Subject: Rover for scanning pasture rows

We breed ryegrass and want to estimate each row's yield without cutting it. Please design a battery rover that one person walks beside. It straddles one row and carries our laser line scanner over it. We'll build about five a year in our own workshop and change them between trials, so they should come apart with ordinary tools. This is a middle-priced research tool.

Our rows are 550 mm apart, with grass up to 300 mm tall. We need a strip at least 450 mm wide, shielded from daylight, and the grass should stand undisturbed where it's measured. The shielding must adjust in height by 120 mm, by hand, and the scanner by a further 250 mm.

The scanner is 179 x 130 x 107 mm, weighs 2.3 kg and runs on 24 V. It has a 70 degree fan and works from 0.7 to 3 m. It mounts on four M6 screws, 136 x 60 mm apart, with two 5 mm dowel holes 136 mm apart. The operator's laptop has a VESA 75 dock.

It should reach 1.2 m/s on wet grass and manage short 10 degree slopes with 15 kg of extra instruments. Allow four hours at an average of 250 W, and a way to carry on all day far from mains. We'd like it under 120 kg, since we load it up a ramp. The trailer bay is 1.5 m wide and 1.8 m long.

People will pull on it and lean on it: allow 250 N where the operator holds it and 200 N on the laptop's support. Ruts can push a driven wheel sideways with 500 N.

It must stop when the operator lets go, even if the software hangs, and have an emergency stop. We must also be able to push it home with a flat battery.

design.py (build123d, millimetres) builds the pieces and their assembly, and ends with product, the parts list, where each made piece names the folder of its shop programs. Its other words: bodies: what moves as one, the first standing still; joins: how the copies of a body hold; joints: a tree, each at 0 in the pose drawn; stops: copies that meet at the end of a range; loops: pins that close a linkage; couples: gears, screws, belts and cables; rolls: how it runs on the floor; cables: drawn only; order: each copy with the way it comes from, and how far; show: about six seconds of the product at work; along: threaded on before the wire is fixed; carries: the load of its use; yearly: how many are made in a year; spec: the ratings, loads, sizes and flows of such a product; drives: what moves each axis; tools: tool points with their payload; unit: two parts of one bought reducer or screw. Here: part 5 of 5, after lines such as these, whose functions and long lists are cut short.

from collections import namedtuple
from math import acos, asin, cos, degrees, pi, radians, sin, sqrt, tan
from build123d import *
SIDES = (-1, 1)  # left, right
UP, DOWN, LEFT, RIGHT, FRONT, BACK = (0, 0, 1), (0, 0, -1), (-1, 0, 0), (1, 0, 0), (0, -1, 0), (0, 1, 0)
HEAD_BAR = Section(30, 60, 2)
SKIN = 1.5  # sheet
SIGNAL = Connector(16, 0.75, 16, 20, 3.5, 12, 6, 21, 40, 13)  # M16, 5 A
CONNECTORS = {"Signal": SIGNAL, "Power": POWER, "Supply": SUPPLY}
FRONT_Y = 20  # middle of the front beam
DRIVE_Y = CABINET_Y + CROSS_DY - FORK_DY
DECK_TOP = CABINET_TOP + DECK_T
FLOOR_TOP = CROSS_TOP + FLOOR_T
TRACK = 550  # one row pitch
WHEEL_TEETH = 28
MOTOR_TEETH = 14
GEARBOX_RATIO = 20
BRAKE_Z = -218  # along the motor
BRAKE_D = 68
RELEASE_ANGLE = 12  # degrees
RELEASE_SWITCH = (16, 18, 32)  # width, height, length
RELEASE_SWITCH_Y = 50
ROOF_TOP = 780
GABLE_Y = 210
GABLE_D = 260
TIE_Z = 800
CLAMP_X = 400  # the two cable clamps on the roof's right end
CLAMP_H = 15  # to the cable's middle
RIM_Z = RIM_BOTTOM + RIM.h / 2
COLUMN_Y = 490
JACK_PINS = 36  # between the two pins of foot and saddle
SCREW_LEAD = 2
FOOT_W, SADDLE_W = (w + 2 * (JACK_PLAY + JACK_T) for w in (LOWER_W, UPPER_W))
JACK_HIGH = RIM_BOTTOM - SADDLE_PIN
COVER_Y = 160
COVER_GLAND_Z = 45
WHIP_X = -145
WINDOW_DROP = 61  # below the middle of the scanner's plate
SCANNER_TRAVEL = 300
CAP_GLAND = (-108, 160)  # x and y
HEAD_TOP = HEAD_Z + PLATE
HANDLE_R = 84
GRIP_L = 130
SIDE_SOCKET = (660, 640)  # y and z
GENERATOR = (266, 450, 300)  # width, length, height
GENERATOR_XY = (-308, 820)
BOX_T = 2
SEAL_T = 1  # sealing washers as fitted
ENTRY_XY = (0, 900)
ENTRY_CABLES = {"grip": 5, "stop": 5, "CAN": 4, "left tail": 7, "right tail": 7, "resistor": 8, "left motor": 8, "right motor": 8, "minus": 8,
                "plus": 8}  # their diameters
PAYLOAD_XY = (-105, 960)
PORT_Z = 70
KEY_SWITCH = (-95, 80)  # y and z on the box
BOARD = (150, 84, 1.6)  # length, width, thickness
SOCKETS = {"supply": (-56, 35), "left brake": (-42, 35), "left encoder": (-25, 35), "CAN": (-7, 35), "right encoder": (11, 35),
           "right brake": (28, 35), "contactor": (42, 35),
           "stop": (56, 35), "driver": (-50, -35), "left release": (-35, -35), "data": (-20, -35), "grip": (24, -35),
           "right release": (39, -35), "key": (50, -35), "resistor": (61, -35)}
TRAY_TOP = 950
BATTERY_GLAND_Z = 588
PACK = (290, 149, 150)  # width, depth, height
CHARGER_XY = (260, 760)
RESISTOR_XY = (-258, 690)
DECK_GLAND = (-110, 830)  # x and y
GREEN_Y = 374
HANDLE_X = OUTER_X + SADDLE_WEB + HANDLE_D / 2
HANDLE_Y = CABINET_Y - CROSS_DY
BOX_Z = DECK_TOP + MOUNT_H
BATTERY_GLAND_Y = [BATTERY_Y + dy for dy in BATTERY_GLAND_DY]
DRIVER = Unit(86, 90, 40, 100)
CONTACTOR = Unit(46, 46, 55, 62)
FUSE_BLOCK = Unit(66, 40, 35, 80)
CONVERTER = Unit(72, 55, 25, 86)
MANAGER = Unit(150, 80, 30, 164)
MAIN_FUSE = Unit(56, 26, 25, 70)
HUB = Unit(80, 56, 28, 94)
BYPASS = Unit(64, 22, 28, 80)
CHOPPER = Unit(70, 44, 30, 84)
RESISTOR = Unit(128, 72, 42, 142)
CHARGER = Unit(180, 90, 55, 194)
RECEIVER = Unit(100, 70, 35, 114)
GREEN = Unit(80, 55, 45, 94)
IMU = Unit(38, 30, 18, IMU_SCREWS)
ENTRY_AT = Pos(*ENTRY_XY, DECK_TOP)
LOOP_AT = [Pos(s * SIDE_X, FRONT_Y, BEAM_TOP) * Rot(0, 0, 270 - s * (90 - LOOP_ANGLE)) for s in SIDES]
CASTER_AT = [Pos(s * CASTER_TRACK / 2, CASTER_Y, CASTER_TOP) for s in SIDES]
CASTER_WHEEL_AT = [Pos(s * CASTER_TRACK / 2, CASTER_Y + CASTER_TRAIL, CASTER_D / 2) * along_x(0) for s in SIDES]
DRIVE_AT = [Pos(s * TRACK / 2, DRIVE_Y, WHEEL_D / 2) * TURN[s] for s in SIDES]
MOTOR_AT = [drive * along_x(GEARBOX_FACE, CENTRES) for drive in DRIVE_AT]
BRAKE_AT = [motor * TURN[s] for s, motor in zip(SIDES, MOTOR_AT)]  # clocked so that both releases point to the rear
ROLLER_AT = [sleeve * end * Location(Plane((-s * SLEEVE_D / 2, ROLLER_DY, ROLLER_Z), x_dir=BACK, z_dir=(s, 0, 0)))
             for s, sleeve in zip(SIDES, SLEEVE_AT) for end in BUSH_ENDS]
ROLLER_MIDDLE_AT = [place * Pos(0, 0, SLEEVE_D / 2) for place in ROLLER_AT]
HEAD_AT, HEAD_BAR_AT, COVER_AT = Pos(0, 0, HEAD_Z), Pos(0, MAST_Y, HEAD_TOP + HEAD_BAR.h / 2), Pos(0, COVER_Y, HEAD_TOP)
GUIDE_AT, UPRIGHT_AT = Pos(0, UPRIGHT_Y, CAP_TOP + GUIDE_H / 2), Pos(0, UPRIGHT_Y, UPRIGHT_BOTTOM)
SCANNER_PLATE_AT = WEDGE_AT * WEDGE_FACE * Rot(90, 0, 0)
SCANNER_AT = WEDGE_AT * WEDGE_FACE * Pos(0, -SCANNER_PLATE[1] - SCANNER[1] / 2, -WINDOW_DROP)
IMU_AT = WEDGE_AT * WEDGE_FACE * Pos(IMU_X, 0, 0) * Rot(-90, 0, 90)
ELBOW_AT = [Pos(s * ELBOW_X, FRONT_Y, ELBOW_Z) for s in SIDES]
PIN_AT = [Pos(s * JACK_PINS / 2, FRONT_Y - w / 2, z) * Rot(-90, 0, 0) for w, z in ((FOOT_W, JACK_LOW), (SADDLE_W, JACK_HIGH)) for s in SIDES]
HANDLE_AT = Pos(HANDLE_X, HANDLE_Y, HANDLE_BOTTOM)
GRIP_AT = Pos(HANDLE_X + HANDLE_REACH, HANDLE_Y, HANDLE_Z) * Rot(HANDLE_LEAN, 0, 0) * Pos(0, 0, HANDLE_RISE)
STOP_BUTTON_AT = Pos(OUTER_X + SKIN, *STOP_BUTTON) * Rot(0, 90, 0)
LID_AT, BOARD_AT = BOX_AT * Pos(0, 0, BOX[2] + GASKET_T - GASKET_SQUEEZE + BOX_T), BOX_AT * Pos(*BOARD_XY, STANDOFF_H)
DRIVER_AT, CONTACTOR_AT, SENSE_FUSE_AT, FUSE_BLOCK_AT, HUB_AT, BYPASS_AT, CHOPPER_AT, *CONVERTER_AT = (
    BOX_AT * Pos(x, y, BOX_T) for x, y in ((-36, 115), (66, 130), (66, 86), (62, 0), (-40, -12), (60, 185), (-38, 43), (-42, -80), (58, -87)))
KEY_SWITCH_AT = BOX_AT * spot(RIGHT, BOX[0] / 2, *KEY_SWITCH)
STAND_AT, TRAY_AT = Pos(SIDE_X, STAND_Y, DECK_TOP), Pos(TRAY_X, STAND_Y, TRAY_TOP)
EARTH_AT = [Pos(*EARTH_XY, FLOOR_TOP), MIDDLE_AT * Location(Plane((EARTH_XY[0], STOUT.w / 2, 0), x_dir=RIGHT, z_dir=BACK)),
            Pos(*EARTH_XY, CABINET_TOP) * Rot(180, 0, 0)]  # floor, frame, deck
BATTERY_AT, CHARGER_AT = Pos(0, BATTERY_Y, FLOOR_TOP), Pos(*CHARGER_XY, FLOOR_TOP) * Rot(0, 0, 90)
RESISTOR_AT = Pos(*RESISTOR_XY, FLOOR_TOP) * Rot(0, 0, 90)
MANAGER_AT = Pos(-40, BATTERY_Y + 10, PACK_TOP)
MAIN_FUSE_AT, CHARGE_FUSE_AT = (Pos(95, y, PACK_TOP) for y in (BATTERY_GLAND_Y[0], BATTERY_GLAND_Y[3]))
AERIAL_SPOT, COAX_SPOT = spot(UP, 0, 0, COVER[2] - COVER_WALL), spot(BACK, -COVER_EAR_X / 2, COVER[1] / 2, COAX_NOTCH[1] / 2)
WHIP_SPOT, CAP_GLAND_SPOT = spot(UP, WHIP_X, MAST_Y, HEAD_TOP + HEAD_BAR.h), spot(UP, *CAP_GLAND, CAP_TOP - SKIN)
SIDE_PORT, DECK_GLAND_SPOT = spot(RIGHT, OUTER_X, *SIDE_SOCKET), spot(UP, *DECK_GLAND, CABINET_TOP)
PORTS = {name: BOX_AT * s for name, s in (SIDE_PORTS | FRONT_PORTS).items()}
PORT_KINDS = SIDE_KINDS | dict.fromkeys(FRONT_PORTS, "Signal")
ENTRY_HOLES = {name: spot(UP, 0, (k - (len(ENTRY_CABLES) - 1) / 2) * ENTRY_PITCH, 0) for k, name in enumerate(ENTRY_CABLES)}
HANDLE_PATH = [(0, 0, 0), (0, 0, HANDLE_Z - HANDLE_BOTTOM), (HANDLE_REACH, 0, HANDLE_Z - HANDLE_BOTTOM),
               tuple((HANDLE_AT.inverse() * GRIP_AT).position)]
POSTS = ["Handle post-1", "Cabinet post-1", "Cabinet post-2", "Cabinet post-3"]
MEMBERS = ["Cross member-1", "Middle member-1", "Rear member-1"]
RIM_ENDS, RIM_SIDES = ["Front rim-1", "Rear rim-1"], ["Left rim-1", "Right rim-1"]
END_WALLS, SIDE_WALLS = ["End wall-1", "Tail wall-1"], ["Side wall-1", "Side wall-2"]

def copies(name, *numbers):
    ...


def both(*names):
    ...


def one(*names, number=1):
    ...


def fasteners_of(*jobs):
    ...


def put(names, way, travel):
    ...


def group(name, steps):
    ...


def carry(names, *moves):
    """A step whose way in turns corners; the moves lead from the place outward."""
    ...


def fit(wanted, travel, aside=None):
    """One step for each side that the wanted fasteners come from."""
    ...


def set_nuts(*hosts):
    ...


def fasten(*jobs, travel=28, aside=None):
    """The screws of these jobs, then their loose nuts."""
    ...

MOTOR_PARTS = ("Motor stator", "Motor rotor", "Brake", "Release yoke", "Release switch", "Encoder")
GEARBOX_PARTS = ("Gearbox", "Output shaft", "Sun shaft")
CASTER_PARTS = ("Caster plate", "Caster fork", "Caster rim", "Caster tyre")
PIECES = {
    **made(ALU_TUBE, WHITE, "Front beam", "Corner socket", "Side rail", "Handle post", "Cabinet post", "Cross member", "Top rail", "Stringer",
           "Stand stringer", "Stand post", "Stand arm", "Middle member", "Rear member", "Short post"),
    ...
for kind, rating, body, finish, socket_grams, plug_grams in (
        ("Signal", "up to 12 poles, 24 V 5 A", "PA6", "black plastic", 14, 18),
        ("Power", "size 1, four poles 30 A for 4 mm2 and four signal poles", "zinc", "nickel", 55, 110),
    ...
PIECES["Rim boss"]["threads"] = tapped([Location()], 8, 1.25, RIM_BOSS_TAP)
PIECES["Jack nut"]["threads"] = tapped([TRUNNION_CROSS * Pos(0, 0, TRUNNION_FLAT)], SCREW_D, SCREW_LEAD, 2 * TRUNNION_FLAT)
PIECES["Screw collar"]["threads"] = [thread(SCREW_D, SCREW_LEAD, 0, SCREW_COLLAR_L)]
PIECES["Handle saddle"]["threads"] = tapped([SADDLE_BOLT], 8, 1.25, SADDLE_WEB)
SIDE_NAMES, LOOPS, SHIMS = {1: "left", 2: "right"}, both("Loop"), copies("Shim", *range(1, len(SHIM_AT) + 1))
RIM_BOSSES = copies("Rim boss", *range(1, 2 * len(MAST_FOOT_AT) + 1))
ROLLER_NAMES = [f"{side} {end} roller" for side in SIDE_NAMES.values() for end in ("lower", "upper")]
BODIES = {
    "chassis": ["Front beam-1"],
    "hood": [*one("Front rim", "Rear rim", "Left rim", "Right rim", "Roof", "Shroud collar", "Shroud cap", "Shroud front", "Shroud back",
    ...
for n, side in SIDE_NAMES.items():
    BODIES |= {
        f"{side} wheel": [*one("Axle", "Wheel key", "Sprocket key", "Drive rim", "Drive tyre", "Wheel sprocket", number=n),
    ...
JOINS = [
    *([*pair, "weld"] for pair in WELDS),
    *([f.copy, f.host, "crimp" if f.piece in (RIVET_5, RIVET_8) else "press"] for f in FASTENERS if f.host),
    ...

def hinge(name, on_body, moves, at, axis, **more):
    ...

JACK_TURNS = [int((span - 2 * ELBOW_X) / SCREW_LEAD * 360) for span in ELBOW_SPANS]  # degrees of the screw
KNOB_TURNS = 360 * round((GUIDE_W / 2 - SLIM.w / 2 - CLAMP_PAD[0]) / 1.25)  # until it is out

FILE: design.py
JOINTS = [
    {"name": "hood lift", "type": "slide", "on": "chassis", "moves": "hood", "at": [0, COLUMN_Y, RIM_Z], "axis": list(UP)},
    {"name": "scanner clamp", "type": "screw", "on": "hood", "moves": "clamp knob", "at": list(GUIDE_AT.position), "axis": list(RIGHT), "pitch": 1.25,
     "range": [0, KNOB_TURNS], "comes_out": True},
    {"name": "scanner height", "type": "slide", "on": "hood", "moves": "scanner", "at": list(GUIDE_AT.position), "axis": list(UP),
     "range": [0, SCANNER_TRAVEL],
     "after": {"scanner clamp": 360}, "holds_by": ["Clamp pad-1", "Upright-1"]},
    *(joint for k, side in enumerate(SIDE_NAMES.values()) for joint in (
        hinge(f"{side} wheel", "chassis", f"{side} wheel", DRIVE_AT[k], RIGHT),
        hinge(f"{side} output", "chassis", f"{side} output", MOTOR_AT[k], RIGHT),
        hinge(f"{side} rotor", "chassis", f"{side} rotor", MOTOR_AT[k], RIGHT),
        hinge(f"{side} release", "chassis", f"{side} release", BRAKE_AT[k] * Pos(0, 0, BRAKE_Z), (DOWN, UP)[k], range=[0, RELEASE_ANGLE],
              holds_by=one("Release yoke", "Brake", number=k + 1)),
        hinge(f"{side} swivel", "chassis", f"{side} caster", CASTER_AT[k], UP),
        hinge(f"{side} caster wheel", f"{side} caster", f"{side} caster wheel", CASTER_WHEEL_AT[k], RIGHT),
        hinge(f"{side} foot pin", "chassis", f"{side} lower arm", PIN_AT[k] * Pos(0, 0, FOOT_W / 2), BACK),
        hinge(f"{side} elbow", f"{side} lower arm", f"{side} upper arm", ELBOW_AT[k], BACK))),
    *(hinge(name, "hood", name, at, RIGHT) for name, at in zip(ROLLER_NAMES, ROLLER_MIDDLE_AT)),
    hinge("trunnion", "right lower arm", "trunnion", ELBOW_AT[1], BACK),
    hinge("jack screw", "trunnion", "jack screw", ELBOW_AT[1], RIGHT, range=JACK_TURNS),
    # The nut has no slide of its own: it rides on the screw and turns in the left elbow
    {"name": "jack nut", "type": "slide", "on": "trunnion", "moves": "jack nut", "at": list(ELBOW_AT[0].position), "axis": list(RIGHT)},
]


def drive_unit(n):
    """The steps that build one fork with its gearmotor, and lift it into the chassis."""
    out, inward = (LEFT, RIGHT) if n == 1 else (RIGHT, LEFT)
    inner, outer = 2 * n - 1, 2 * n
    cheeks = [group(f"cheek {k}", [put(f"Fork cheek-{k}", UP, 10), *set_nuts(f"Fork cheek-{k}")]) for k in (inner, outer)]
    return [*cheeks, group(f"drive {n}", [
        put(f"Motor bracket-{n}", UP, 10), put(f"Tension post-{n}", UP, 20), put(f"@cheek {inner}", DOWN, 20), put(f"@cheek {outer}", DOWN, 20),
        *fasten(f"bracket {inner}", f"bracket {outer}"), *fasten(f"jam nut {n}"), *fasten(f"tension {n}"),
        carry(one(*GEARBOX_PARTS, number=n), (0, 0, 4), Vector(inward) * 70), *fasten(f"washers {n}"), *fasten(f"gearbox {n}"),
        put(one(*MOTOR_PARTS, number=n), inward, 40), *fasten(f"motor {n}"),
        put(f"Motor sprocket-{n}", out, 40), put(f"End washer-{outer}", out, 20), *fasten(f"output {n}")]), put(f"@drive {n}", DOWN, 400)]


def wheel_set(n):
    """The wheel goes up into the fork's slots with axle, bearings and sprocket, its bolts slack, and comes out the same way."""
    out = LEFT if n == 1 else RIGHT
    inner, outer = 2 * n - 1, 2 * n
    bearings = [step for k, way in ((inner, out), (outer, -Vector(out))) for step in (
        group(f"bearing plate {k}", [put(f"Bearing plate-{k}", UP, 10), *set_nuts(f"Bearing plate-{k}")]),
        group(f"bearing {k}", [put(one("Bearing housing", "Bearing ring", number=k), UP, 10), put(f"@bearing plate {k}", way, 30),
                               *fasten(f"bearing {k}", travel=40)]))]
    return [*bearings, group(f"wheel {n}", [
        put(f"Axle-{n}", UP, 10), put(f"@bearing {inner}", out, 230), put(f"Axle spacer-{inner}", out, 190), put(f"Grass disc-{inner}", out, 190),
        put(f"Wheel key-{n}", DOWN, 20), put(one("Drive rim", "Drive tyre", number=n), out, 180), put(f"Grass disc-{outer}", out, 90),
        put(f"Axle spacer-{outer}", out, 90), put(f"@bearing {outer}", out, 90), put(f"Sprocket key-{n}", DOWN, 20),
        put(f"Wheel sprocket-{n}", out, 40), put(f"End washer-{inner}", out, 20), *fasten(f"axle {n}")]),
        put(f"@wheel {n}", DOWN, 260), *fasten(f"keeper {inner}", f"keeper {outer}", travel=20), {"put": [f"Chain-{n}"], "in_place": "opened"}]


def guards(n):
    """The guards go on, and come off, with the drive unit in the chassis."""
    out = Vector(LEFT if n == 1 else RIGHT) * 200
    return [carry(f"Lower guard-{n}", (0, 0, -55), out), *fasten(f"lower guard {n}"), carry(f"Upper guard-{n}", (0, 0, 60), out),
            *fasten(f"upper guard {n}")]


HOOD_WALLS, PLATE_FRONT = END_WALLS + SIDE_WALLS, Plane(SCANNER_PLATE_AT).z_dir
CHASSIS_MEMBERS = ["Front beam-1", *both("Side rail", "Top rail"), *MEMBERS, *POSTS, *copies("Stringer", 1, 2, 3), "Stand stringer-1"]
ORDER = [
    # the chassis
    put("Front beam-1", UP, 10), put(both("Corner socket"), UP, 200), put(both("Side rail"), UP, 120), put(POSTS, UP, 50),
    put(both("Short post"), UP, 30), put(MEMBERS, UP, 330), put(both("Top rail"), UP, 60),
    put([*copies("Stringer", 1, 2, 3), "Stand stringer-1"], UP, 60), put(both("Post sleeve"), RIGHT, 50), *set_nuts(*CHASSIS_MEMBERS),
    put(both("Rail plug"), BACK, 30),
    # goosenecks and casters
    *(step for n, loop in enumerate(LOOPS, 1) for step in (
        group(f"gooseneck {n}", [put(loop, UP, 10), put(f"Caster seat-{n}", DOWN, 30),
                                 {"put": [f"Brace loop-{n}"], "from": list((LOOP_AT[n - 1] * Pos(0, 1, 0)).position - LOOP_AT[n - 1].position),
                                  "travel": 100},
                                 put(f"Neck plate-{n}", DOWN, 180), put(f"Loop foot-{n}", DOWN, 20)]), put(f"@gooseneck {n}", UP, 180))),
    *fasten("neck"), *fasten("corner"), put(one(*CASTER_PARTS), DOWN, 60), put(one(*CASTER_PARTS, number=2), DOWN, 60),
    *fasten("caster", travel=26, aside=(0, -200, 0)),
    # drive units
    *drive_unit(1), *drive_unit(2), *fasten("fork"), *wheel_set(1), *wheel_set(2), *guards(1), *guards(2),
    # the handle
    group("handle", [put("Handle-1", UP, 10), put(both("Handle saddle"), LEFT, 30), put("Cable bush-1", DOWN, 20),
                     put("Control grip-1", Plane(GRIP_AT).z_dir, GRIP_L + 20)]),
    put("@handle", RIGHT, 40), *fasten("handle washers", aside=(0, -200, 0)), *fasten("handle", travel=60, aside=(0, -200, 0)),
    # battery and charger
    group("floor", [put("Cabinet floor-1", UP, 10), *set_nuts("Cabinet floor-1")]), carry("@floor", (0, 0, 5), (0, -400, 0)), *fasten("floor"),
    put(one("Charger", "Braking resistor"), UP, 300), *fasten("charger", "resistor"),
    put("Earth lug-1", UP, 300), put("Earth lug-2", BACK, 20), *fasten("floor earth", "frame earth"),
    group("battery box", [put("Battery box-1", UP, 10), *set_nuts("Battery box-1"), put("Liner-1", BACK, 180)]),
    carry("@battery box", (0, 0, 5), (0, -260, 0)), *fasten("battery box", travel=300), *fasten("battery glands"),
    group("battery", [put("Battery pack-1", UP, 10), put(one("Battery manager", "Main fuse", "Charge fuse"), UP, 40), *fasten("pack units")]),
    carry("@battery", (0, 0, 5), (0, 175, 0), (0, 0, 18), (-700, 0, 0)), *fasten("pack"),
    group("battery cover", [put("Battery cover-1", UP, 10), put("Liner-2", FRONT, 200)]),
    carry("@battery cover", (0, 0, 20), (0, 20, 0), (-720, 0, 0)),
    *fasten("battery cover"),
    # the deck with its generator and control box
    group("control lid", [put("Control lid-1", UP, 10), put("Lid gasket-1", DOWN, 40)]),
    group("control box", [put("Control box-1", UP, 10), put("Box front-1", FRONT, 20), put("Box back-1", BACK, 20), *set_nuts("Control box-1"),
                          put(copies("Standoff", 1, 2, 3, 4), DOWN, 20), *fasten("box sockets"),
                          put(copies("Rubber mount", 1, 2, 3, 4), DOWN, 20), *fasten("box seals"), *fasten("box"),
                          put(one("Motor driver", "Contactor", "Bypass diode", "Fuse block", "Data hub", "Scanner converter", "Laptop converter",
                                  "Precharge fuse", "Brake chopper", "Controller board"), UP, 140),
                          *fasten("box units", "board"),
                          put("Key switch seal-1", RIGHT, 20), put("Key switch-1", RIGHT, 60), put("Key switch nut-1", LEFT, 50),
                          put("@control lid", UP, 40), *fasten("lid")]),
    group("deck", [put("Deck-1", UP, 10), *set_nuts("Deck-1"), put("Earth lug-3", DOWN, 20),
                   *fasten("deck earth", "deck gland"),
                   put([*one("Generator", "Fuel cap"), *both("Generator panel")], UP, 40),
                   *fasten("generator"), put("@control box", UP, 40), *fasten("mounts")]),
    put("@deck", UP, 60), *fasten("deck"), put("Cable entry-1", UP, 30), *fasten("entry"), *fasten("box plugs"),
    group("right panel", [put("Right panel-1", UP, 10), *fasten("side socket"), put(one("Stop box", "Stop button"), RIGHT, 30), *fasten("stop box")]),
    put("@right panel", RIGHT, 30), put("Left panel-1", LEFT, 30), put("Front panel-1", FRONT, 30), put("Rear panel-1", BACK, 30), *fasten("panel"),
    put(both("Release handle"), BACK, 120), *fasten("side plug"),
    group("laptop stand", [put("Foot plate-4", UP, 10), put("Stand post-1", UP, 30), put("Stand arm-1", UP, 30), put("Laptop tray-1", UP, 30),
                           *(carry(f"Arm plug-{n}", (11 * s, 0, 0), (0, 0, -40)) for n, s in enumerate(SIDES, 1)), put("Laptop-1", UP, 30),
                           *fasten("laptop")]),
    put("@laptop stand", RIGHT, 260), *fasten("stand washers", aside=(400, 0, 0)), *fasten("stand", aside=(400, 0, 0)),
    # columns and jack
    *(step for n in (1, 2) for step in (group(f"column {n}", [put(f"Column foot-{n}", UP, 10), put(f"Column-{n}", UP, 30)]),
                                        put(f"@column {n}", UP, 40))),
    put(copies("Column foot", 3, 4), DOWN, 20), *fasten("column", travel=140),
    put(both("Stop collar"), UP, 620), put("Set screw-1", LEFT, 20), put("Set screw-2", RIGHT, 20),

    group("jack", [put("Lower arm-1", UP, 10), put("Lower arm-2", RIGHT, 30), put("Upper arm-1", UP, 60), carry("Upper arm-2", (8, 0, 0), (0, 0, 60)),
                   put(one("Jack nut", "Trunnion"), FRONT, 60), put(both("Trunnion clip"), BACK, 10),
                   # the inner collar is held between the elbows while the screw is wound through nut and collar
                   put("Screw collar-1", FRONT, 60), put("Lead screw-1", LEFT, 300), put("Screw collar-2", LEFT, 20),
                   put(one("Thrust race", "Thrust ring"), RIGHT, 40), put("Drive boss-1", RIGHT, 40),
                   put(copies("Spring pin", 1, 2, 3), UP, 20)]),
    put("Jack foot-1", UP, 30), *fasten("jack foot"), put("@jack", UP, 60), put(both("Foot pin"), FRONT, 60), put("Pin clip-1", LEFT, 20),
    put("Pin clip-2", RIGHT, 20),
    # the hood
    *(group(wall, [put(wall, UP, 10), *set_nuts(wall)]) for wall in HOOD_WALLS),
    group("gib", [put("Gib-1", UP, 10), put("Gib felt-1", FRONT, 20)]),
    group("roof", [put("Roof-1", UP, 10), put("Gable half-1", UP, 30), put("Gable half-2", UP, 300), put("Gable cap-1", UP, 30),
                   put("Shroud collar-1", UP, 30),
                   *set_nuts("Roof-1"), put(both("Cable tie"), FRONT, 20), put(both("Cable clamp"), UP, 20),
                   put("Greenness sensor-1", UP, 30), *fasten("greenness")]),
    group("carriage", [put("Upright-1", UP, 10), put("Scanner wedge-1", FRONT, 20), *set_nuts("Upright-1"), put("Upright plug-1", UP, 20),
                       *fasten("high stop"), put("Scanner plate-1", PLATE_FRONT, 30), put(one("Dowel", "Diamond pin"), PLATE_FRONT, 30),
                       *fasten("scanner plate"),
                       put("Line scanner-1", PLATE_FRONT, 30), *fasten("scanner"), put("Inertial sensor-1", -PLATE_FRONT, 30), *fasten("inertial")]),
    group("head cover", [put("Head cover-1", UP, 10), *fasten("cover glands", "aerial")]),
    group("mast", [put(copies("Foot plate", 1, 2, 3), UP, 10), put([*both("Mast stub"), "Mast post-1"], UP, 30), put(both("Mast leg"), UP, 40),
                   put("Shroud cap-1", RIGHT, 80), put("Head plate-1", UP, 30),
                   put("Head bar-1", UP, 30), *set_nuts("Head bar-1"), put("Bar plug-1", LEFT, 20), put("Bar plug-2", RIGHT, 20),
                   *fasten("cap gland"), put("Guide block-1", RIGHT, 200), *fasten("guide"),
                   put("Clamp pad-1", BACK, 100), put("@carriage", DOWN, 200), put("@gib", BACK, 100), *fasten("gib", "low stop", "lift grips"),
                   put("Clamp knob-1", RIGHT, 40),
                   put("Receiver-1", UP, 40), *fasten("receiver"), put("@head cover", UP, 60), *fasten("cover", "whip")]),
    group("hood", [put("Front rim-1", UP, 10), put(RIM_SIDES, UP, 60), put("Rear rim-1", UP, 60), put(RIM_BOSSES, UP, 50),
                   put(copies("Gusset", 1, 3), DOWN, 30),
                   put(copies("Gusset", 2, 4), UP, 30), put(both("Sleeve"), UP, 240),
                   put(copies("Roller lug", 1, 2), RIGHT, 20), put(copies("Roller lug", 3, 4), LEFT, 20),
                   *(put(one("Roller stud", "Roller", number=n), Plane(at).z_dir, 60) for n, at in enumerate(ROLLER_AT, 1)),
                   *fit(lambda f: f.job == "rollers" and f.role == "nut", 18),
                   *set_nuts(*RIM_ENDS, *RIM_SIDES), put(copies("Bush", 1, 3), DOWN, 40), put(copies("Bush", 2, 4), UP, 40), *fasten("bushes"),
                   put("Jack saddle-1", DOWN, 30), *fasten("jack saddle"),
                   *(put(f"@{wall}", DOWN, 540) for wall in HOOD_WALLS), *fasten("walls", "wall rivets"), put(SHIMS, UP, 40),
                   put("End skirt-1", FRONT, 20),
                   put("Tail skirt-1", BACK, 20), put("Side skirt-1", LEFT, 20), put("Side skirt-2", RIGHT, 20),
                   put("End strip-1", FRONT, 20), put("End strip-2", BACK, 20), put("Side strip-1", LEFT, 20), put("Side strip-2", RIGHT, 20),
                   *fasten("skirt"),
                   put("@roof", UP, 80), *fasten("roof"), put("Shroud back-1", BACK, 200), carry("@mast", (0, 0, 85), (0, -400, 0)),
                   *(step for n, way in enumerate((LEFT, RIGHT, FRONT), 1) for job in (f"mast washers {n}", f"mast {n}")
                     for step in fasten(job, travel=34, aside=Vector(way) * 120)),
                   put("Tape-1", LEFT, 20), put("Tape-2", RIGHT, 20), put("Shroud front-1", FRONT, 200), {"put": both("Strap"), "in_place": "tied"}]),
    put("@hood", UP, 850), put(both("Saddle pin"), FRONT, 60), put("Pin clip-3", LEFT, 20), put("Pin clip-4", RIGHT, 20),
    put(both("Column plug"), UP, 30),
]

# Rails
#   230 V, 1.5 A    generator, through its breaker and RCD, to the charger; the earth core goes on to studs on floor, frame and deck
#   27.2 V, 10 A    charger: plus through the 15 A charge fuse, which sits on the pack, to the pack's plus; minus to the battery manager.
#                   That is 3.4 V a cell, 2 V under the manager's cut-off
#   24 V, 60 A      pack through the main fuse (plus) and the manager (minus) to the control box, on 10 mm2 and the M40 plug. In the box
#                   every lead on this rail is 6 mm2 or more, as far as the next fuse
#   24 V sense      the pack's fused harness: the manager's supply, eight cell taps and the thermistor
#   24 V drive      through the contactor to the motor driver, 2 x 14 A rated and 2 x 25 A peak; the bypass diode returns braking current to the
#                   pack even with the contactor open
#   28.4 V, 24 A    the brake chopper, across the driver, sends what a full or disconnected pack won't take to the braking resistor: 670 W,
#                   against 270 W on a 15 degree descent and 590 W while stopping on it
#   24 V, 10 A      fuse block through the key switch's first pole back to its second bus, and by 5 A each to the board and the two converters;
#                   with the key off, only the manager draws from the pack
#   24 V stop, 1.2 A  on the board, through the key's second pole, the stop button, both brakes' release switches and the braking resistor's thermal
#                   switch, to the contactor's coil, the precharge and the hold relay. The button cuts the drives and lets the brakes close at once,
#                   while laptop and scanner stay on; with either brake latched off, the drives stay dead
#   24 V precharge, 0.6 A  from the stop rail through Q4, which times out after about a second, 47 ohm and the 2 A fuse beside the contactor's output
#                   stud. The board closes the contactor once the driver has charged; it won't start if the driver doesn't charge, or is still live
#                   with contactor and precharge off
#   24 V hold, 0.9 A  from the hold relay to both brakes and the driver's enable. The hold-to-run lever feeds the relay's coil: when it is let go,
#                   the relay drops without delay, whatever the controller does, and the brakes stop the rover; the contactor stays in
#   24 V, 1.6 A     isolated, from the scanner converter to data hub, receiver, line scanner, inertial sensor and greenness sensor
#   19 V, 2.4 A     from the laptop converter;  5 V, 0.2 A on the board, for its logic, the encoders and the thumb stick
# Loads and inputs
#   motors: driver channels 1 and 2, a 2 x 4 mm2 cable and an M23 plug each;  braking resistor: the same from the chopper, with its switch's pair
#   brakes: the board's Q2 and Q3;  encoders: its counter inputs;  release switches: its stop rail; all by one cable to each motor's tail
#   contactor: the board's Q1
#   thumb stick (speed and steering) and hold-to-run switch: the grip's cable, inside the handle;  stop button and key switch: a cable each to the board
#   battery manager: CAN to the board;  scanner and inertial sensor: the receiver's network switch, then the head cable to the data hub's Ethernet
#   greenness sensor, and the board (distance and battery state): RS-232 to the data hub;  laptop: Ethernet from the data hub
# On the board, only leads with one pin-out share a kind of plug, and a suppressor array guards the CAN pair at its socket.
# Every lead that leaves the control box unplugs there. The cables of head, greenness sensor and laptop carry both power and data.
def cable(d, *way, finish="black rubber"):
    """A cable through these corners, each rounded to a little over three diameters. A body's name holds for the corners after it."""
    body, stations = "chassis", []
    for item in way:
        if isinstance(item, str):
            body = item
        else:
            stations.append((body, item.position if isinstance(item, Location) else Vector(item)))
    runs = [(b - a).normalized() for (_, a), (_, b) in zip(stations, stations[1:])]
    through = [(*stations[0], runs[0])]
    for (body, corner), before, after in zip(stations[1:], runs, runs[1:]):
        lead = max(3.5 * d * tan(radians(before.get_angle(after)) / 2), d)
        through += [(body, corner - before * lead, before), (body, corner + after * lead, after)]
    through.append((*stations[-1], runs[-1]))
    return {"d": d, "finish": finish, "through": [[body, list(point), list(run)] for body, point, run in through]}


def at_height(point, z):
    return (point[0], point[1], z)


def arch(start, end, z):
    """Up from one terminal, across at height z, and down to another."""
    return [start, at_height(start, z), at_height(end, z), end]


def terminal(place, x, y, z):
    return tuple((place * Pos(x, y, z)).position)


def socket(name):
    return terminal(BOARD_AT, *SOCKETS[name], BOARD[2] + 7)


def inside(port, shift=0):
    """The back of one of the control box's sockets."""
    return terminal(PORTS[port], shift, 0, BOX_T - CONNECTORS[PORT_KINDS[port]].back)


def outside(port, reach):
    """The tail of its plug, and a point so far beyond."""
    size = CONNECTORS[PORT_KINDS[port]]
    return [terminal(PORTS[port], 0, 0, BOX_T + size.flange + size.length + z) for z in (0, reach)]


def from_side(port, end, shift=0, z=BOX_Z + PORT_Z):
    """From a socket in the control box's left wall to above a terminal, and down to it."""
    start = Vector(inside(port)) + (0, shift, 0)
    return [start, start + (24, 0, 0), at_height(end, z), end]


def to_unit(port, place, unit):
    """From a socket in the control box's left wall to the terminal in line with it, on a unit's top."""
    end = (place.position.X, inside(port)[1], place.position.Z + unit.h)
    return cable(8, inside(port), at_height(end, BOX_Z + PORT_Z), end)


def to_cabinet(lead, z, *way, port=None, shift=0, **more):
    """From a plug in the control box's left wall, down through the cable entry to height z, and on along the way."""
    hole = (ENTRY_AT * ENTRY_HOLES[lead]).position
    start = [Vector(point) + (0, shift, 0) for point in outside(port or lead, 25)]
    return cable(ENTRY_CABLES[lead], *start, at_height(tuple(hole), BOX_Z + PORT_Z), at_height(tuple(hole), z), *way, **more)


def from_front(port, end, shift):
    """From a socket in the control box's front, level to above a terminal, and down to it."""
    start = inside(port, shift)
    return [start, Vector(start) + (0, 30, 0), at_height(end, start[2]), end]


def to_battery(x, z, gland, end_x):
    """Along the cabinet and through one of the battery box's glands."""
    y = BATTERY_GLAND_Y[gland]
    return [(x, ENTRY_XY[1], z), (x, y + 70, z), (x, y, BUS_Z), (end_x, y, BUS_Z)]


def to_receiver(side):
    """From a gland in the head cover to the receiver's end."""
    return [terminal(COVER_AT, side * 72, 0, COVER_GLAND_Z), terminal(COVER_AT, side * RECEIVER.l / 2, 0, 26)]


def motor_top(k, along, up):
    return terminal(MOTOR_AT[k], -up, 0, along)


RED, BLUE, GREEN_WIRE = "red rubber", "blue rubber", "green rubber"
BOX_HIGH, BOX_MID, BOX_LOW = BOX_Z + 112, BOX_Z + 98, BOX_Z + 78
CONTACTOR_IN, CONTACTOR_OUT = (terminal(CONTACTOR_AT, x, 0, CONTACTOR.h + 10) for x in (12, -12))
DRIVER_PLUS, DRIVER_MINUS = (terminal(DRIVER_AT, x, y, DRIVER.h) for x, y in ((30, 15), (10, 35)))
SENSE_IN, SENSE_OUT = (terminal(SENSE_FUSE_AT, x, 0, MAIN_FUSE.h) for x in (-20, 20))
TAIL_FORKS = [(s * 120, DRIVE_Y - 10, 610) for s in SIDES]  # where the cable to a motor's tail parts
FUSE_WAYS = [terminal(FUSE_BLOCK_AT, x, -10, FUSE_BLOCK.h) for x in (-22, 0, 22)]
HUB_WAYS = dict(zip(("head", "greenness", "board", "laptop", "supply"), (terminal(HUB_AT, x, 0, HUB.h) for x in range(-32, 33, 16))))
PACK_MINUS, PACK_PLUS, PACK_SENSE = (terminal(BATTERY_AT, x, -58, PACK[2] + z) for x, z in ((-60, 22), (0, 22), (-105, 6)))
MANAGER_END, MANAGER_FRONT = MANAGER_AT.position.X + MANAGER.l / 2, MANAGER_AT.position.Y - MANAGER.w / 2
FUSE_IN, FUSE_OUT = (MAIN_FUSE_AT.position.X + s * MAIN_FUSE.l / 2 for s in SIDES)
EARTH_ENDS = [[terminal(lug, x, 0, 2) for x in (15, 35)] for lug in EARTH_AT]
MAINS_END = terminal(CHARGER_AT, CHARGER.l / 2, 0, 30)
BUS_Z, ROOF_RUN = BATTERY_GLAND_Z, GABLE_Y - GABLE_D / 2 - 7
HANDLE_TIP, HANDLE_BEND = GRIP_AT.position, [HANDLE_AT.position + Vector(p) for p in HANDLE_PATH[1:3]]
HANDLE_ARC = FilletPolyline(HANDLE_TIP, *HANDLE_BEND[::-1], HANDLE_AT.position, radius=HANDLE_R)
CABLES = [
    # mains and earth
    cable(8, (-250, GENERATOR_XY[1] - GENERATOR[1] / 2, 775), (-250, 545, 775), (DECK_GLAND[0], 545, 775), (*DECK_GLAND, 775), (*DECK_GLAND, 640),
          (-50, 795, 640), (185, 795, 640), (185, 900, 540), (CHARGER_XY[0], 900, MAINS_END[2]), MAINS_END),
    cable(3, *EARTH_ENDS[0], (165, 865, EARTH_ENDS[0][0][2]), (200, 875, MAINS_END[2]), (230, 875, MAINS_END[2]), (230, *MAINS_END[1:]),
          finish=GREEN_WIRE),
    cable(3, *EARTH_ENDS[0], (160, 880, 426), (160, 935, 426), (150, 935, 405), *EARTH_ENDS[1][::-1], finish=GREEN_WIRE),
    cable(3, *EARTH_ENDS[0], (165, 850, 426), (165, 850, 620), (130, 860, 650), *EARTH_ENDS[2][::-1], finish=GREEN_WIRE),
    # charging
    cable(7, terminal(CHARGER_AT, -22, -30, CHARGER.h), (CHARGER_XY[0] + 30, BATTERY_GLAND_Y[3], BUS_Z), (160, BATTERY_GLAND_Y[3], BUS_Z)),
    cable(3, (160, BATTERY_GLAND_Y[3], BUS_Z), (FUSE_OUT, BATTERY_GLAND_Y[3], BUS_Z), finish=RED),
    cable(3, (160, BATTERY_GLAND_Y[3], BUS_Z), (140, BATTERY_GLAND_Y[3] - 20, BUS_Z), (MANAGER_END, BATTERY_GLAND_Y[3] - 20, BUS_Z)),
    cable(3, (FUSE_IN, BATTERY_GLAND_Y[3], BUS_Z), (50, BATTERY_GLAND_Y[3], BUS_Z), (50, 715, BUS_Z + 22), (50, 650, BUS_Z + 22),
          at_height(PACK_PLUS, BUS_Z + 22), PACK_PLUS, finish=RED),
    cable(5, *arch(PACK_SENSE, terminal(MANAGER_AT, -65, -25, MANAGER.h), BUS_Z + 33)),
    # supply
    cable(8, (PACK_PLUS[0] + 8, PACK_PLUS[1], BUS_Z), (FUSE_IN, PACK_PLUS[1], BUS_Z), finish=RED),
    cable(8, (PACK_MINUS[0], PACK_MINUS[1] + 8, BUS_Z), (PACK_MINUS[0], MANAGER_FRONT, BUS_Z)),
    to_cabinet("plus", 620, *to_battery(300, 620, 0, FUSE_OUT), port="battery", shift=5, finish=RED),
    to_cabinet("minus", 632, *to_battery(260, 632, 1, MANAGER_END), port="battery", shift=-5),
    to_cabinet("CAN", 650, *to_battery(222, 650, 2, MANAGER_END)),
    cable(8, *from_side("battery", CONTACTOR_IN, 5, BOX_MID + 6), finish=RED),
    cable(8, *from_side("battery", DRIVER_MINUS, -5, BOX_LOW)),
    cable(4, *from_side("CAN", socket("CAN"))),
    *(cable(6, *arch(stud, terminal(BYPASS_AT, x, 0, BYPASS.h), BOX_MID - 8), finish=RED) for stud, x in ((CONTACTOR_IN, 22), (CONTACTOR_OUT, -22))),
    cable(8, *arch(CONTACTOR_OUT, DRIVER_PLUS, BOX_MID), finish=RED),
    cable(6, *arch(CONTACTOR_IN, terminal(FUSE_BLOCK_AT, 22, 10, FUSE_BLOCK.h), BOX_MID), finish=RED),
    cable(4, *arch(DRIVER_MINUS, terminal(FUSE_BLOCK_AT, -22, 10, FUSE_BLOCK.h), BOX_LOW)),
    cable(5, *arch(terminal(FUSE_BLOCK_AT, 0, 10, FUSE_BLOCK.h), terminal(KEY_SWITCH_AT, 0, 0, -35)[:2] + (BOX_Z + KEY_SWITCH[1] + 10,), BOX_HIGH),
          finish=RED),
    *(cable(4, *arch(way, load, BOX_LOW - 16))
      for way, load in zip(FUSE_WAYS, (socket("supply"), *(terminal(at, 20, 20, CONVERTER.h) for at in CONVERTER_AT)))),
    # drives
    to_unit("left motor", DRIVER_AT, DRIVER), to_unit("right motor", DRIVER_AT, DRIVER), to_unit("resistor", CHOPPER_AT, CHOPPER),
    *(to_cabinet(f"{side} motor", 645, at_height(motor_top(k, -147, 60), 645), motor_top(k, -147, 60)) for k, side in enumerate(SIDE_NAMES.values())),
    *(to_cabinet(f"{side} tail", 634, (fork[0], 965, 634), fork) for side, fork in zip(SIDE_NAMES.values(), TAIL_FORKS)),
    *(lead for k, side in enumerate(SIDE_NAMES.values())
      for part, end, shift in (("brake", terminal(BRAKE_AT[k], -7 * SIDES[k], -BRAKE_D / 2 - 5, BRAKE_Z), -4),
                               ("encoder", motor_top(k, -246, 36), 0),
                               ("release", terminal(BRAKE_AT[k], -RELEASE_SWITCH[0] / 2 * SIDES[k], RELEASE_SWITCH_Y, BRAKE_Z + 32), 4))
      for lead in (cable(4, *from_side(f"{side} tail", socket(f"{side} {part}"), shift)), cable(4, TAIL_FORKS[k], at_height(end, 565), end))),
    # braking
    cable(6, *arch(DRIVER_PLUS, terminal(CHOPPER_AT, 28, 16, CHOPPER.h), BOX_LOW + 6), finish=RED),
    cable(6, *arch(DRIVER_MINUS, terminal(CHOPPER_AT, 12, 16, CHOPPER.h), BOX_LOW + 6)),
    to_cabinet("resistor", 645, (RESISTOR_XY[0], 880, 645), (RESISTOR_XY[0], 790, 675), (RESISTOR_XY[0], 650, 675), (RESISTOR_XY[0], 585, 620),
               (RESISTOR_XY[0], 585, FLOOR_TOP + 28), terminal(RESISTOR_AT, -RESISTOR.l / 2, 0, 28)),
    cable(3, *arch(socket("driver"), terminal(DRIVER_AT, -30, -35, DRIVER.h), BOX_LOW - 8)),
    # stop circuit
    cable(3, *arch(socket("contactor"), terminal(CONTACTOR_AT, 0, -15, CONTACTOR.h), BOX_LOW)),
    cable(3, socket("key"), at_height(socket("key"), BOX_Z + KEY_SWITCH[1]), KEY_SWITCH_AT * Pos(0, 0, -70), KEY_SWITCH_AT * Pos(0, 0, SEAL_T - 45)),
    cable(6, *arch(CONTACTOR_OUT, SENSE_IN, BOX_MID - 8), finish=RED),
    cable(3, *arch(SENSE_OUT, socket("contactor"), BOX_HIGH - 6), finish=RED),
    cable(3, *from_side("resistor", socket("resistor"), -7)),
    *(cable(5, *from_side(name, socket(name))) for name in ("stop", "grip")),
    to_cabinet("stop", 640, (380, 830, 640), STOP_BUTTON_AT * Pos(0, 0, -70), STOP_BUTTON_AT),
    to_cabinet("grip", 652, (410, 810, 652), SIDE_PORT * Pos(0, 0, -60), SIDE_PORT * Pos(0, 0, SKIN - SIGNAL.back)),
    cable(5, *(HANDLE_ARC @ (k / 16) for k in range(16)), (HANDLE_X, HANDLE_Y, 450), (545, 595, 435), (575, 625, 490), (580, 645, 570),
          (565, *SIDE_SOCKET), SIDE_PORT * Pos(0, 0, SKIN + SIGNAL.flange + SIGNAL.length)),
    # sensors and laptop
    cable(6, "scanner", SCANNER_AT * Pos(-104, 15, 65), SCANNER_AT * Pos(-104, 15, 125), "hood", (-112, 85, 1240),
          (-112, 235, 1330), (*CAP_GLAND, 1410), (*CAP_GLAND, 1512),
          (-146, COVER_Y, 1545), (-146, COVER_Y, HEAD_TOP + COVER_GLAND_Z), *to_receiver(-1)),
    cable(4, "scanner", IMU_AT * Pos(0, IMU.w / 2, 12), IMU_AT * Pos(0, 66, 12), SCANNER_AT * Pos(-104, 45, WINDOW_DROP - 6)),
    cable(8, "hood", *to_receiver(1)[::-1], (160, COVER_Y, HEAD_TOP + COVER_GLAND_Z), (195, 250, 1480), (205, 380, 1380),
          "chassis", (210, 520, 1000), *outside("head", 66)[::-1]),
    cable(3, "hood", COVER_AT * AERIAL_SPOT * Pos(0, 0, -7), (0, COVER_Y, HEAD_TOP + RECEIVER.h)),
    cable(3, "hood", WHIP_SPOT * Pos(0, 0, 8) * Pos(0, -9, 0), (WHIP_X, 285, HEAD_TOP + HEAD_BAR.h + 8), (-100, 245, HEAD_TOP + 5),
          COVER_AT * COAX_SPOT * Pos(0, 0, 30), COVER_AT * COAX_SPOT * Pos(0, 0, -20)),
    cable(8, "hood", (-GREEN.l / 2, GREEN_Y, TIE_Z + 5), (-402, GREEN_Y, TIE_Z + 5), (-402, ROOF_RUN, TIE_Z + 15), (-300, ROOF_RUN, TIE_Z),
          (-60, ROOF_RUN, TIE_Z), (20, ROOF_RUN, TIE_Z - 6), (140, ROOF_RUN, TIE_Z),
          (235, ROOF_RUN, TIE_Z), (320, ROOF_RUN - 6, TIE_Z + 50), *((CLAMP_X, y, ROOF_TOP + CLAMP_H) for y in (ROOF_RUN, 380)), (370, 450, 900),
          "chassis", (300, 490, 880), *outside("greenness", 46)[::-1]),
    cable(6, *outside("laptop", 42), at_height(outside("laptop", 42)[1], TRAY_TOP + 12), terminal(TRAY_AT, -35, -145, 12)),
    *(lead for port, converter, x in (("head", 0, -15), ("greenness", 0, 20), ("laptop", 1, -15))
      for lead in (cable(3, *from_front(port, terminal(CONVERTER_AT[converter], x, -20, CONVERTER.h), -3), finish=RED),
                   cable(4, *from_front(port, HUB_WAYS[port], 3), finish=BLUE))),
    cable(3, *arch(terminal(CONVERTER_AT[0], -20, 20, CONVERTER.h), HUB_WAYS["supply"], BOX_LOW - 24), finish=RED),
    cable(3, *arch(socket("data"), HUB_WAYS["board"], BOX_LOW - 24), finish=BLUE),
]

product = {
    "name": "Walk-beside pasture scanning rover",
    "yearly": 5,
    "pieces": PIECES,
    "bodies": BODIES,
    "joins": JOINS,
    "joints": JOINTS,
    "loops": [*({"between": [f"{side} upper arm", "hood"], "at": [s * JACK_PINS / 2, FRONT_Y, JACK_HIGH], "axis": list(BACK)}
                for s, side in zip(SIDES, SIDE_NAMES.values())),
              {"between": ["jack nut", "left lower arm"], "at": list(ELBOW_AT[0].position), "axis": list(BACK)}],
    "stops": [*({"joint": "jack screw", "at": at, "between": [collar, "Jack nut-1"]} for at, collar in zip(JACK_TURNS, both("Screw collar"))),
              *({"joint": f"{side} release", "at": at, "between": [f"Release handle-{n}", "Rear panel-1"]}
                for n, side in SIDE_NAMES.items() for at in (0, RELEASE_ANGLE)),
              {"joint": "scanner height", "at": 0, "between": [fasteners_of("low stop")[0], "Head plate-1"]},
              {"joint": "scanner height", "at": SCANNER_TRAVEL, "between": [fasteners_of("high stop")[0], "Shroud cap-1"]}],
    "couples": [couple for n, side in SIDE_NAMES.items() for couple in (
        {"follows": f"{side} output", "drive": f"{side} wheel", "ratio": WHEEL_TEETH / MOTOR_TEETH,
         "between": one("Motor sprocket", "Wheel sprocket", number=n), "belt": f"Chain-{n}"},
        {"follows": f"{side} rotor", "drive": f"{side} output", "ratio": GEARBOX_RATIO, "between": one("Sun shaft", "Output shaft", number=n),
         "unit": True})]
    + [{"follows": "jack nut", "drive": "jack screw", "ratio": -SCREW_LEAD / 360, "between": ["Jack nut-1", "Lead screw-1"]}],
    # 270 W at 3000 rpm is 0.86 Nm; through 40:1 at 88% that is 30 Nm and 75 rpm at the wheel, or 1.4 m/s. The driver's 25 A gives 50 Nm.
    "drives": [{"joint": f"{side} wheel", "by": one("Motor stator", "Motor rotor", number=n), "rated": 30, "peak": 50, "speed": 450, "brake": True}
               for n, side in SIDE_NAMES.items()],
    "rolls": {"along": list(FRONT), "wheels": [[f"{side} {joint}", f"{tyre}-{n}"] for n, side in SIDE_NAMES.items()
                                               for joint, tyre in (("wheel", "Drive tyre"), ("caster wheel", "Caster tyre"))]},
    "tools": [{"on": "Deck-1", "at": [*PAYLOAD_XY, DECK_TOP], "payload_kg": 15}],
    "carries": [{"on": ["Deck-1"], "newtons": 150}],
    "cables": CABLES,
    "order": ORDER,
    "show": [{"move": {"scanner clamp": 360}, "seconds": 0.3}, {"move": {"scanner height": 200}, "seconds": 0.7},
             {"move": {"scanner clamp": 0}, "seconds": 0.3},
             {"move": {"jack screw": 13500}, "seconds": 1.2}, {"move": {"roll": 1400}, "seconds": 2.5, "steady": True},
             {"move": {"jack screw": 0}, "seconds": 1},
             {"move": {"left swivel": 50, "right swivel": 50}, "seconds": 0.6}],
    "spec": {"grams": 120000, "volts": 24, "watts": 250, "run_hours": 4,
             "work": [{"drive": "jack screw", "by": "hand", "out": "hood lift", "travel": 149, "newtons": 240}],
             "loads": [{"joint": "left wheel", "newton_metres": 50}, {"on": "Control grip-1", "newtons": 250, "way": list(FRONT)},
                       {"on": "Laptop tray-1", "newtons": 200, "way": list(DOWN)},
                       {"on": "Drive tyre-2", "newtons": 500, "way": list(RIGHT), "at": [TRACK / 2, DRIVE_Y, 0]}]},
}
